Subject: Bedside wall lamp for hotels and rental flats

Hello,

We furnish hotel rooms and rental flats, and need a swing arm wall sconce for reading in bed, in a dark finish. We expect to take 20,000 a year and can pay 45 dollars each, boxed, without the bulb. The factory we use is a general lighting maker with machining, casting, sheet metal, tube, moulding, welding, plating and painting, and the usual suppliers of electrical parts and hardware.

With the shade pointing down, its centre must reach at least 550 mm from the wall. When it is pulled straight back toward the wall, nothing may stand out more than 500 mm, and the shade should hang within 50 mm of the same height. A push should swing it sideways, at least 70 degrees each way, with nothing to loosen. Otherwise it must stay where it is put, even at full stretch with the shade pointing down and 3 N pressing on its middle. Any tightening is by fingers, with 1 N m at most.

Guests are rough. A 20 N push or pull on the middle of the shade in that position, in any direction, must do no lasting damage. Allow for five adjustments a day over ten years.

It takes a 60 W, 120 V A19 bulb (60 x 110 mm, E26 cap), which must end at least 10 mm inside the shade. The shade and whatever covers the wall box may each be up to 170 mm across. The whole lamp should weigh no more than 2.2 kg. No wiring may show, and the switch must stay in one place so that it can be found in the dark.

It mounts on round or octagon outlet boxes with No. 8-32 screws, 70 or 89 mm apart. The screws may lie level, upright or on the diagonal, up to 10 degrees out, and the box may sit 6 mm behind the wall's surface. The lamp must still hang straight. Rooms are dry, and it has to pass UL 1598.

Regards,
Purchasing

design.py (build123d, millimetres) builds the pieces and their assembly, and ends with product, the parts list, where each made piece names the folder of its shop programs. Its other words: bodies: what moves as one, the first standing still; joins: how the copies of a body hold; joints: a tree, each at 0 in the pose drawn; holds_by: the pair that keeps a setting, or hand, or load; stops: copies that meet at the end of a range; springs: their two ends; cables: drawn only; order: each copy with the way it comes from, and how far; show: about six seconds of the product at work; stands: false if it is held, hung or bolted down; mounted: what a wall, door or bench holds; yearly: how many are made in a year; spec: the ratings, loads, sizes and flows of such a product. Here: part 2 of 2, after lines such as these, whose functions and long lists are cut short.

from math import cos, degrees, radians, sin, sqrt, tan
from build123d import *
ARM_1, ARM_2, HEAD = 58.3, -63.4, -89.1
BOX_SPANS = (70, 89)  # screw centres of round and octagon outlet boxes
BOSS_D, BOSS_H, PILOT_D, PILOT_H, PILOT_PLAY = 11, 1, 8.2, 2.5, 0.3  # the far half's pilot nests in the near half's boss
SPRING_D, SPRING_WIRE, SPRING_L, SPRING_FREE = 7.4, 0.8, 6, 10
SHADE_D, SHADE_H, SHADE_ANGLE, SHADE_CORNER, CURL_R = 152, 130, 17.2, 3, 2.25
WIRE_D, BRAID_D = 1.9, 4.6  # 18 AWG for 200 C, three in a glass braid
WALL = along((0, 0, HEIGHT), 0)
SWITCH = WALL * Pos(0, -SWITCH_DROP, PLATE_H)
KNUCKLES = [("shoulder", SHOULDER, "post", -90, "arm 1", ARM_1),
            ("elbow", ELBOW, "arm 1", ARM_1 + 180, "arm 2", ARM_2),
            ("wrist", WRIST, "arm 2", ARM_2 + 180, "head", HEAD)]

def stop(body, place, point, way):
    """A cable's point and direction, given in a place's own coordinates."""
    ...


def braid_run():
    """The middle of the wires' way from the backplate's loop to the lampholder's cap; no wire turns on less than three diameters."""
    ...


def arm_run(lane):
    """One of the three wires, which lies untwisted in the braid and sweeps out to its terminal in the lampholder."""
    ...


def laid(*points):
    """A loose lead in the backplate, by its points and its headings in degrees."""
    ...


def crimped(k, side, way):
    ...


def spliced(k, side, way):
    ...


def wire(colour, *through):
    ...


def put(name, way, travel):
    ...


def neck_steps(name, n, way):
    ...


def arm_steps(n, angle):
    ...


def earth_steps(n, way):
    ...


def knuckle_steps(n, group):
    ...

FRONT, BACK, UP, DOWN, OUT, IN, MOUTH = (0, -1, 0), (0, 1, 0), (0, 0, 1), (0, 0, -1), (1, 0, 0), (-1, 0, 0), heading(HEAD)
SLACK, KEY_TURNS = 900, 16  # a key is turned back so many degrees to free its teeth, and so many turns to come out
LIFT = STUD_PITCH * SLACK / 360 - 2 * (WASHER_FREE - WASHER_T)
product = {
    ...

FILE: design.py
    "springs": [{"copy": f"Knuckle spring-{n}", "from": [far, pivot + Vector(FRONT) * PILOT_H], "to": [near, pivot + Vector(FRONT) * (PILOT_H + SPRING_L)]}
                for n, (_, pivot, near, _, far, _) in enumerate(KNUCKLES, 1)],

    # Earth reaches the welded plate at its own screw, and the head by the green wire. Between them the arms are bonded
    # both ways: by set screws into bare tube ends, and in each knuckle by the unpainted teeth and the spring.
    # The earth leads are long enough to hold the lamp clear of the wall while it is wired.
    # The braid slides over rounded faces from the backplate's loop, 25 mm for each knuckle, and is gripped in the head; in the arms it is drawn taut
    "cables": [
        wire("black", stop("wall", WALL, (-6, 6, 0), (0, 0, 1)), stop("wall", WALL, (-26, 12, 8), (-1, 1, 0)), spliced(0, 1, 1)),
        wire("black", spliced(0, -1, -1), stop("wall", WALL, (-33, 0, 10), (0, -1, 0)), stop("wall", SWITCH, (-6, 7, -11), (0, -1, 0))),
        wire("black", stop("wall", SWITCH, (6, 7, -11), (0, 1, 0)), stop("wall", WALL, (12, 0, 17), (0, 1, 0)), spliced(3, -1, 1)),
        wire("black", spliced(3, 1, -1), *laid(((26, 10, 16), -50)), *arm_run(1)),
        wire("white", stop("wall", WALL, (-3, 9, 0), (0, 0, 1)), stop("wall", WALL, (-13, 17, 8), (-1, 2, 0)), spliced(1, -1, 1)),
        wire("white", spliced(1, 1, -1), *laid(((0, 14, 12), -15), ((20, 3, 11), -20)), *arm_run(-1)),
        wire("green", stop("wall", WALL, (6, 6, 0), (0, 0, 1)), stop("wall", WALL, (26, 14, 12), (1, 1, 0)), spliced(2, -1, 1)),
        wire("green", spliced(2, 1, -1), *laid(((44, 12, 12), 0), ((55, 24, 12), 90), ((36, 52, 9), 180), ((25, 41, 6), -90)), crimped(0, -1, -1)),
        wire("green", crimped(0, 1, 1), *laid(((23, 41, 6), 90), ((-20, 57, 9), 190), ((-56, 0, 12), -90), ((-37, -30, 16), 0)), crimped(1, 1, -1)),
        wire("green", crimped(1, -1, 1), *laid(((-14, -25, 17), 0), ((-5, -16, 15), 90), ((6, 10, 14), 0), ((22, 5, 14), -30)), *arm_run(0)),
        {"d": BRAID_D, "finish": "black fabric", "through": braid_run()},  # one glass braid, drawn over the arm's three wires
    ],
    "order": [
        {"put": ["Bracket-1"]}, put("Box screw-1, Box screw-2", OUT, 25), *earth_steps(1, OUT),
        # Each key is cast round its stud
        *[{"group": f"key {n}", "steps": [{"put": [f"Key stud-{n}"]}, put(f"Wing key-{n}", FRONT, 15)]} for n in (1, 2, 3)],
        {"group": "arm 1", "steps": arm_steps(1, ARM_1)},
        {"group": "arm 2", "steps": arm_steps(2, ARM_2)},
        {"group": "head", "steps": [
            {"put": ["Far half-3"]}, *neck_steps("Nipple-1", 6, MOUTH),
            *[put(name, MOUTH, 45) for name in ("Socket cup-1", "Lock washer-1", "Lamp nut-1", "Cord grip-1", "Lampholder-1")]]},
        {"group": "tee", "steps": [{"put": ["Post base-1"]}, put("Stub-1", IN, 10)]},
        # Plate and tee are painted as one. The spigot is greased; the wires are pulled in before the knuckles and the plug close
        {"group": "lamp", "steps": [
            {"put": ["Backplate-1"]}, put("Backing washer-1", IN, 30), put("@tee", OUT, 15),
            put("Post sleeve-1", UP, 20), put("Stop pin-1", OUT, 15), *neck_steps("Near half-1", 1, UP),
            *knuckle_steps(1, "arm 1"), *knuckle_steps(2, "arm 2"), *knuckle_steps(3, "head"), put("Post plug-1", DOWN, 8),
            *earth_steps(2, IN), put("Switch-1, Switch knob-1", IN, 55), put("Switch nut-1", OUT, 30), put("Cord bushing-1", DOWN, 10)]},
        put("Wire connector-1, Wire connector-2, Wire connector-3, Wire connector-4", OUT, 20),
        put("@lamp", OUT, 40),
        put("Side screw-1", FRONT, 12), put("Side screw-2", BACK, 12),
        put("Shade-1", MOUTH, 40), put("Shade ring-1", MOUTH, 140), put("Bulb-1", MOUTH, 140),
    ],
    "show": [
        {"move": {"switch": 180}, "seconds": 0.4},
        {"light": True, "seconds": 0.3},
        {"move": {f"key {n}": SLACK for n in (1, 2, 3)}, "seconds": 0.8},
        {"move": {f"{k[0]}.slide": -LIFT for k in KNUCKLES}, "seconds": 0.2},
        {"move": {"shoulder.turn": -36, "elbow.turn": 84, "wrist.turn": -36}, "seconds": 1.6},
        {"move": {f"{k[0]}.slide": 0 for k in KNUCKLES}, "seconds": 0.2},
        {"move": {f"key {n}": 0 for n in (1, 2, 3)}, "seconds": 0.8},
        {"move": {"swing": -50}, "seconds": 0.9},
        {"move": {"swing": 45}, "seconds": 1.3},
    ],
    "stands": False,
    "mounted": ["Bracket-1", "Box screw-1", "Box screw-2"],
    "spec": {"volts": 120, "watts": 60, "size": [None, SHADE_D, None], "mates": [["Bracket-1", f"holes {BOX_SPANS[1]}"]],
             "loads": [{"joint": "shoulder.turn", "newton_metres": 7.5}]},
}
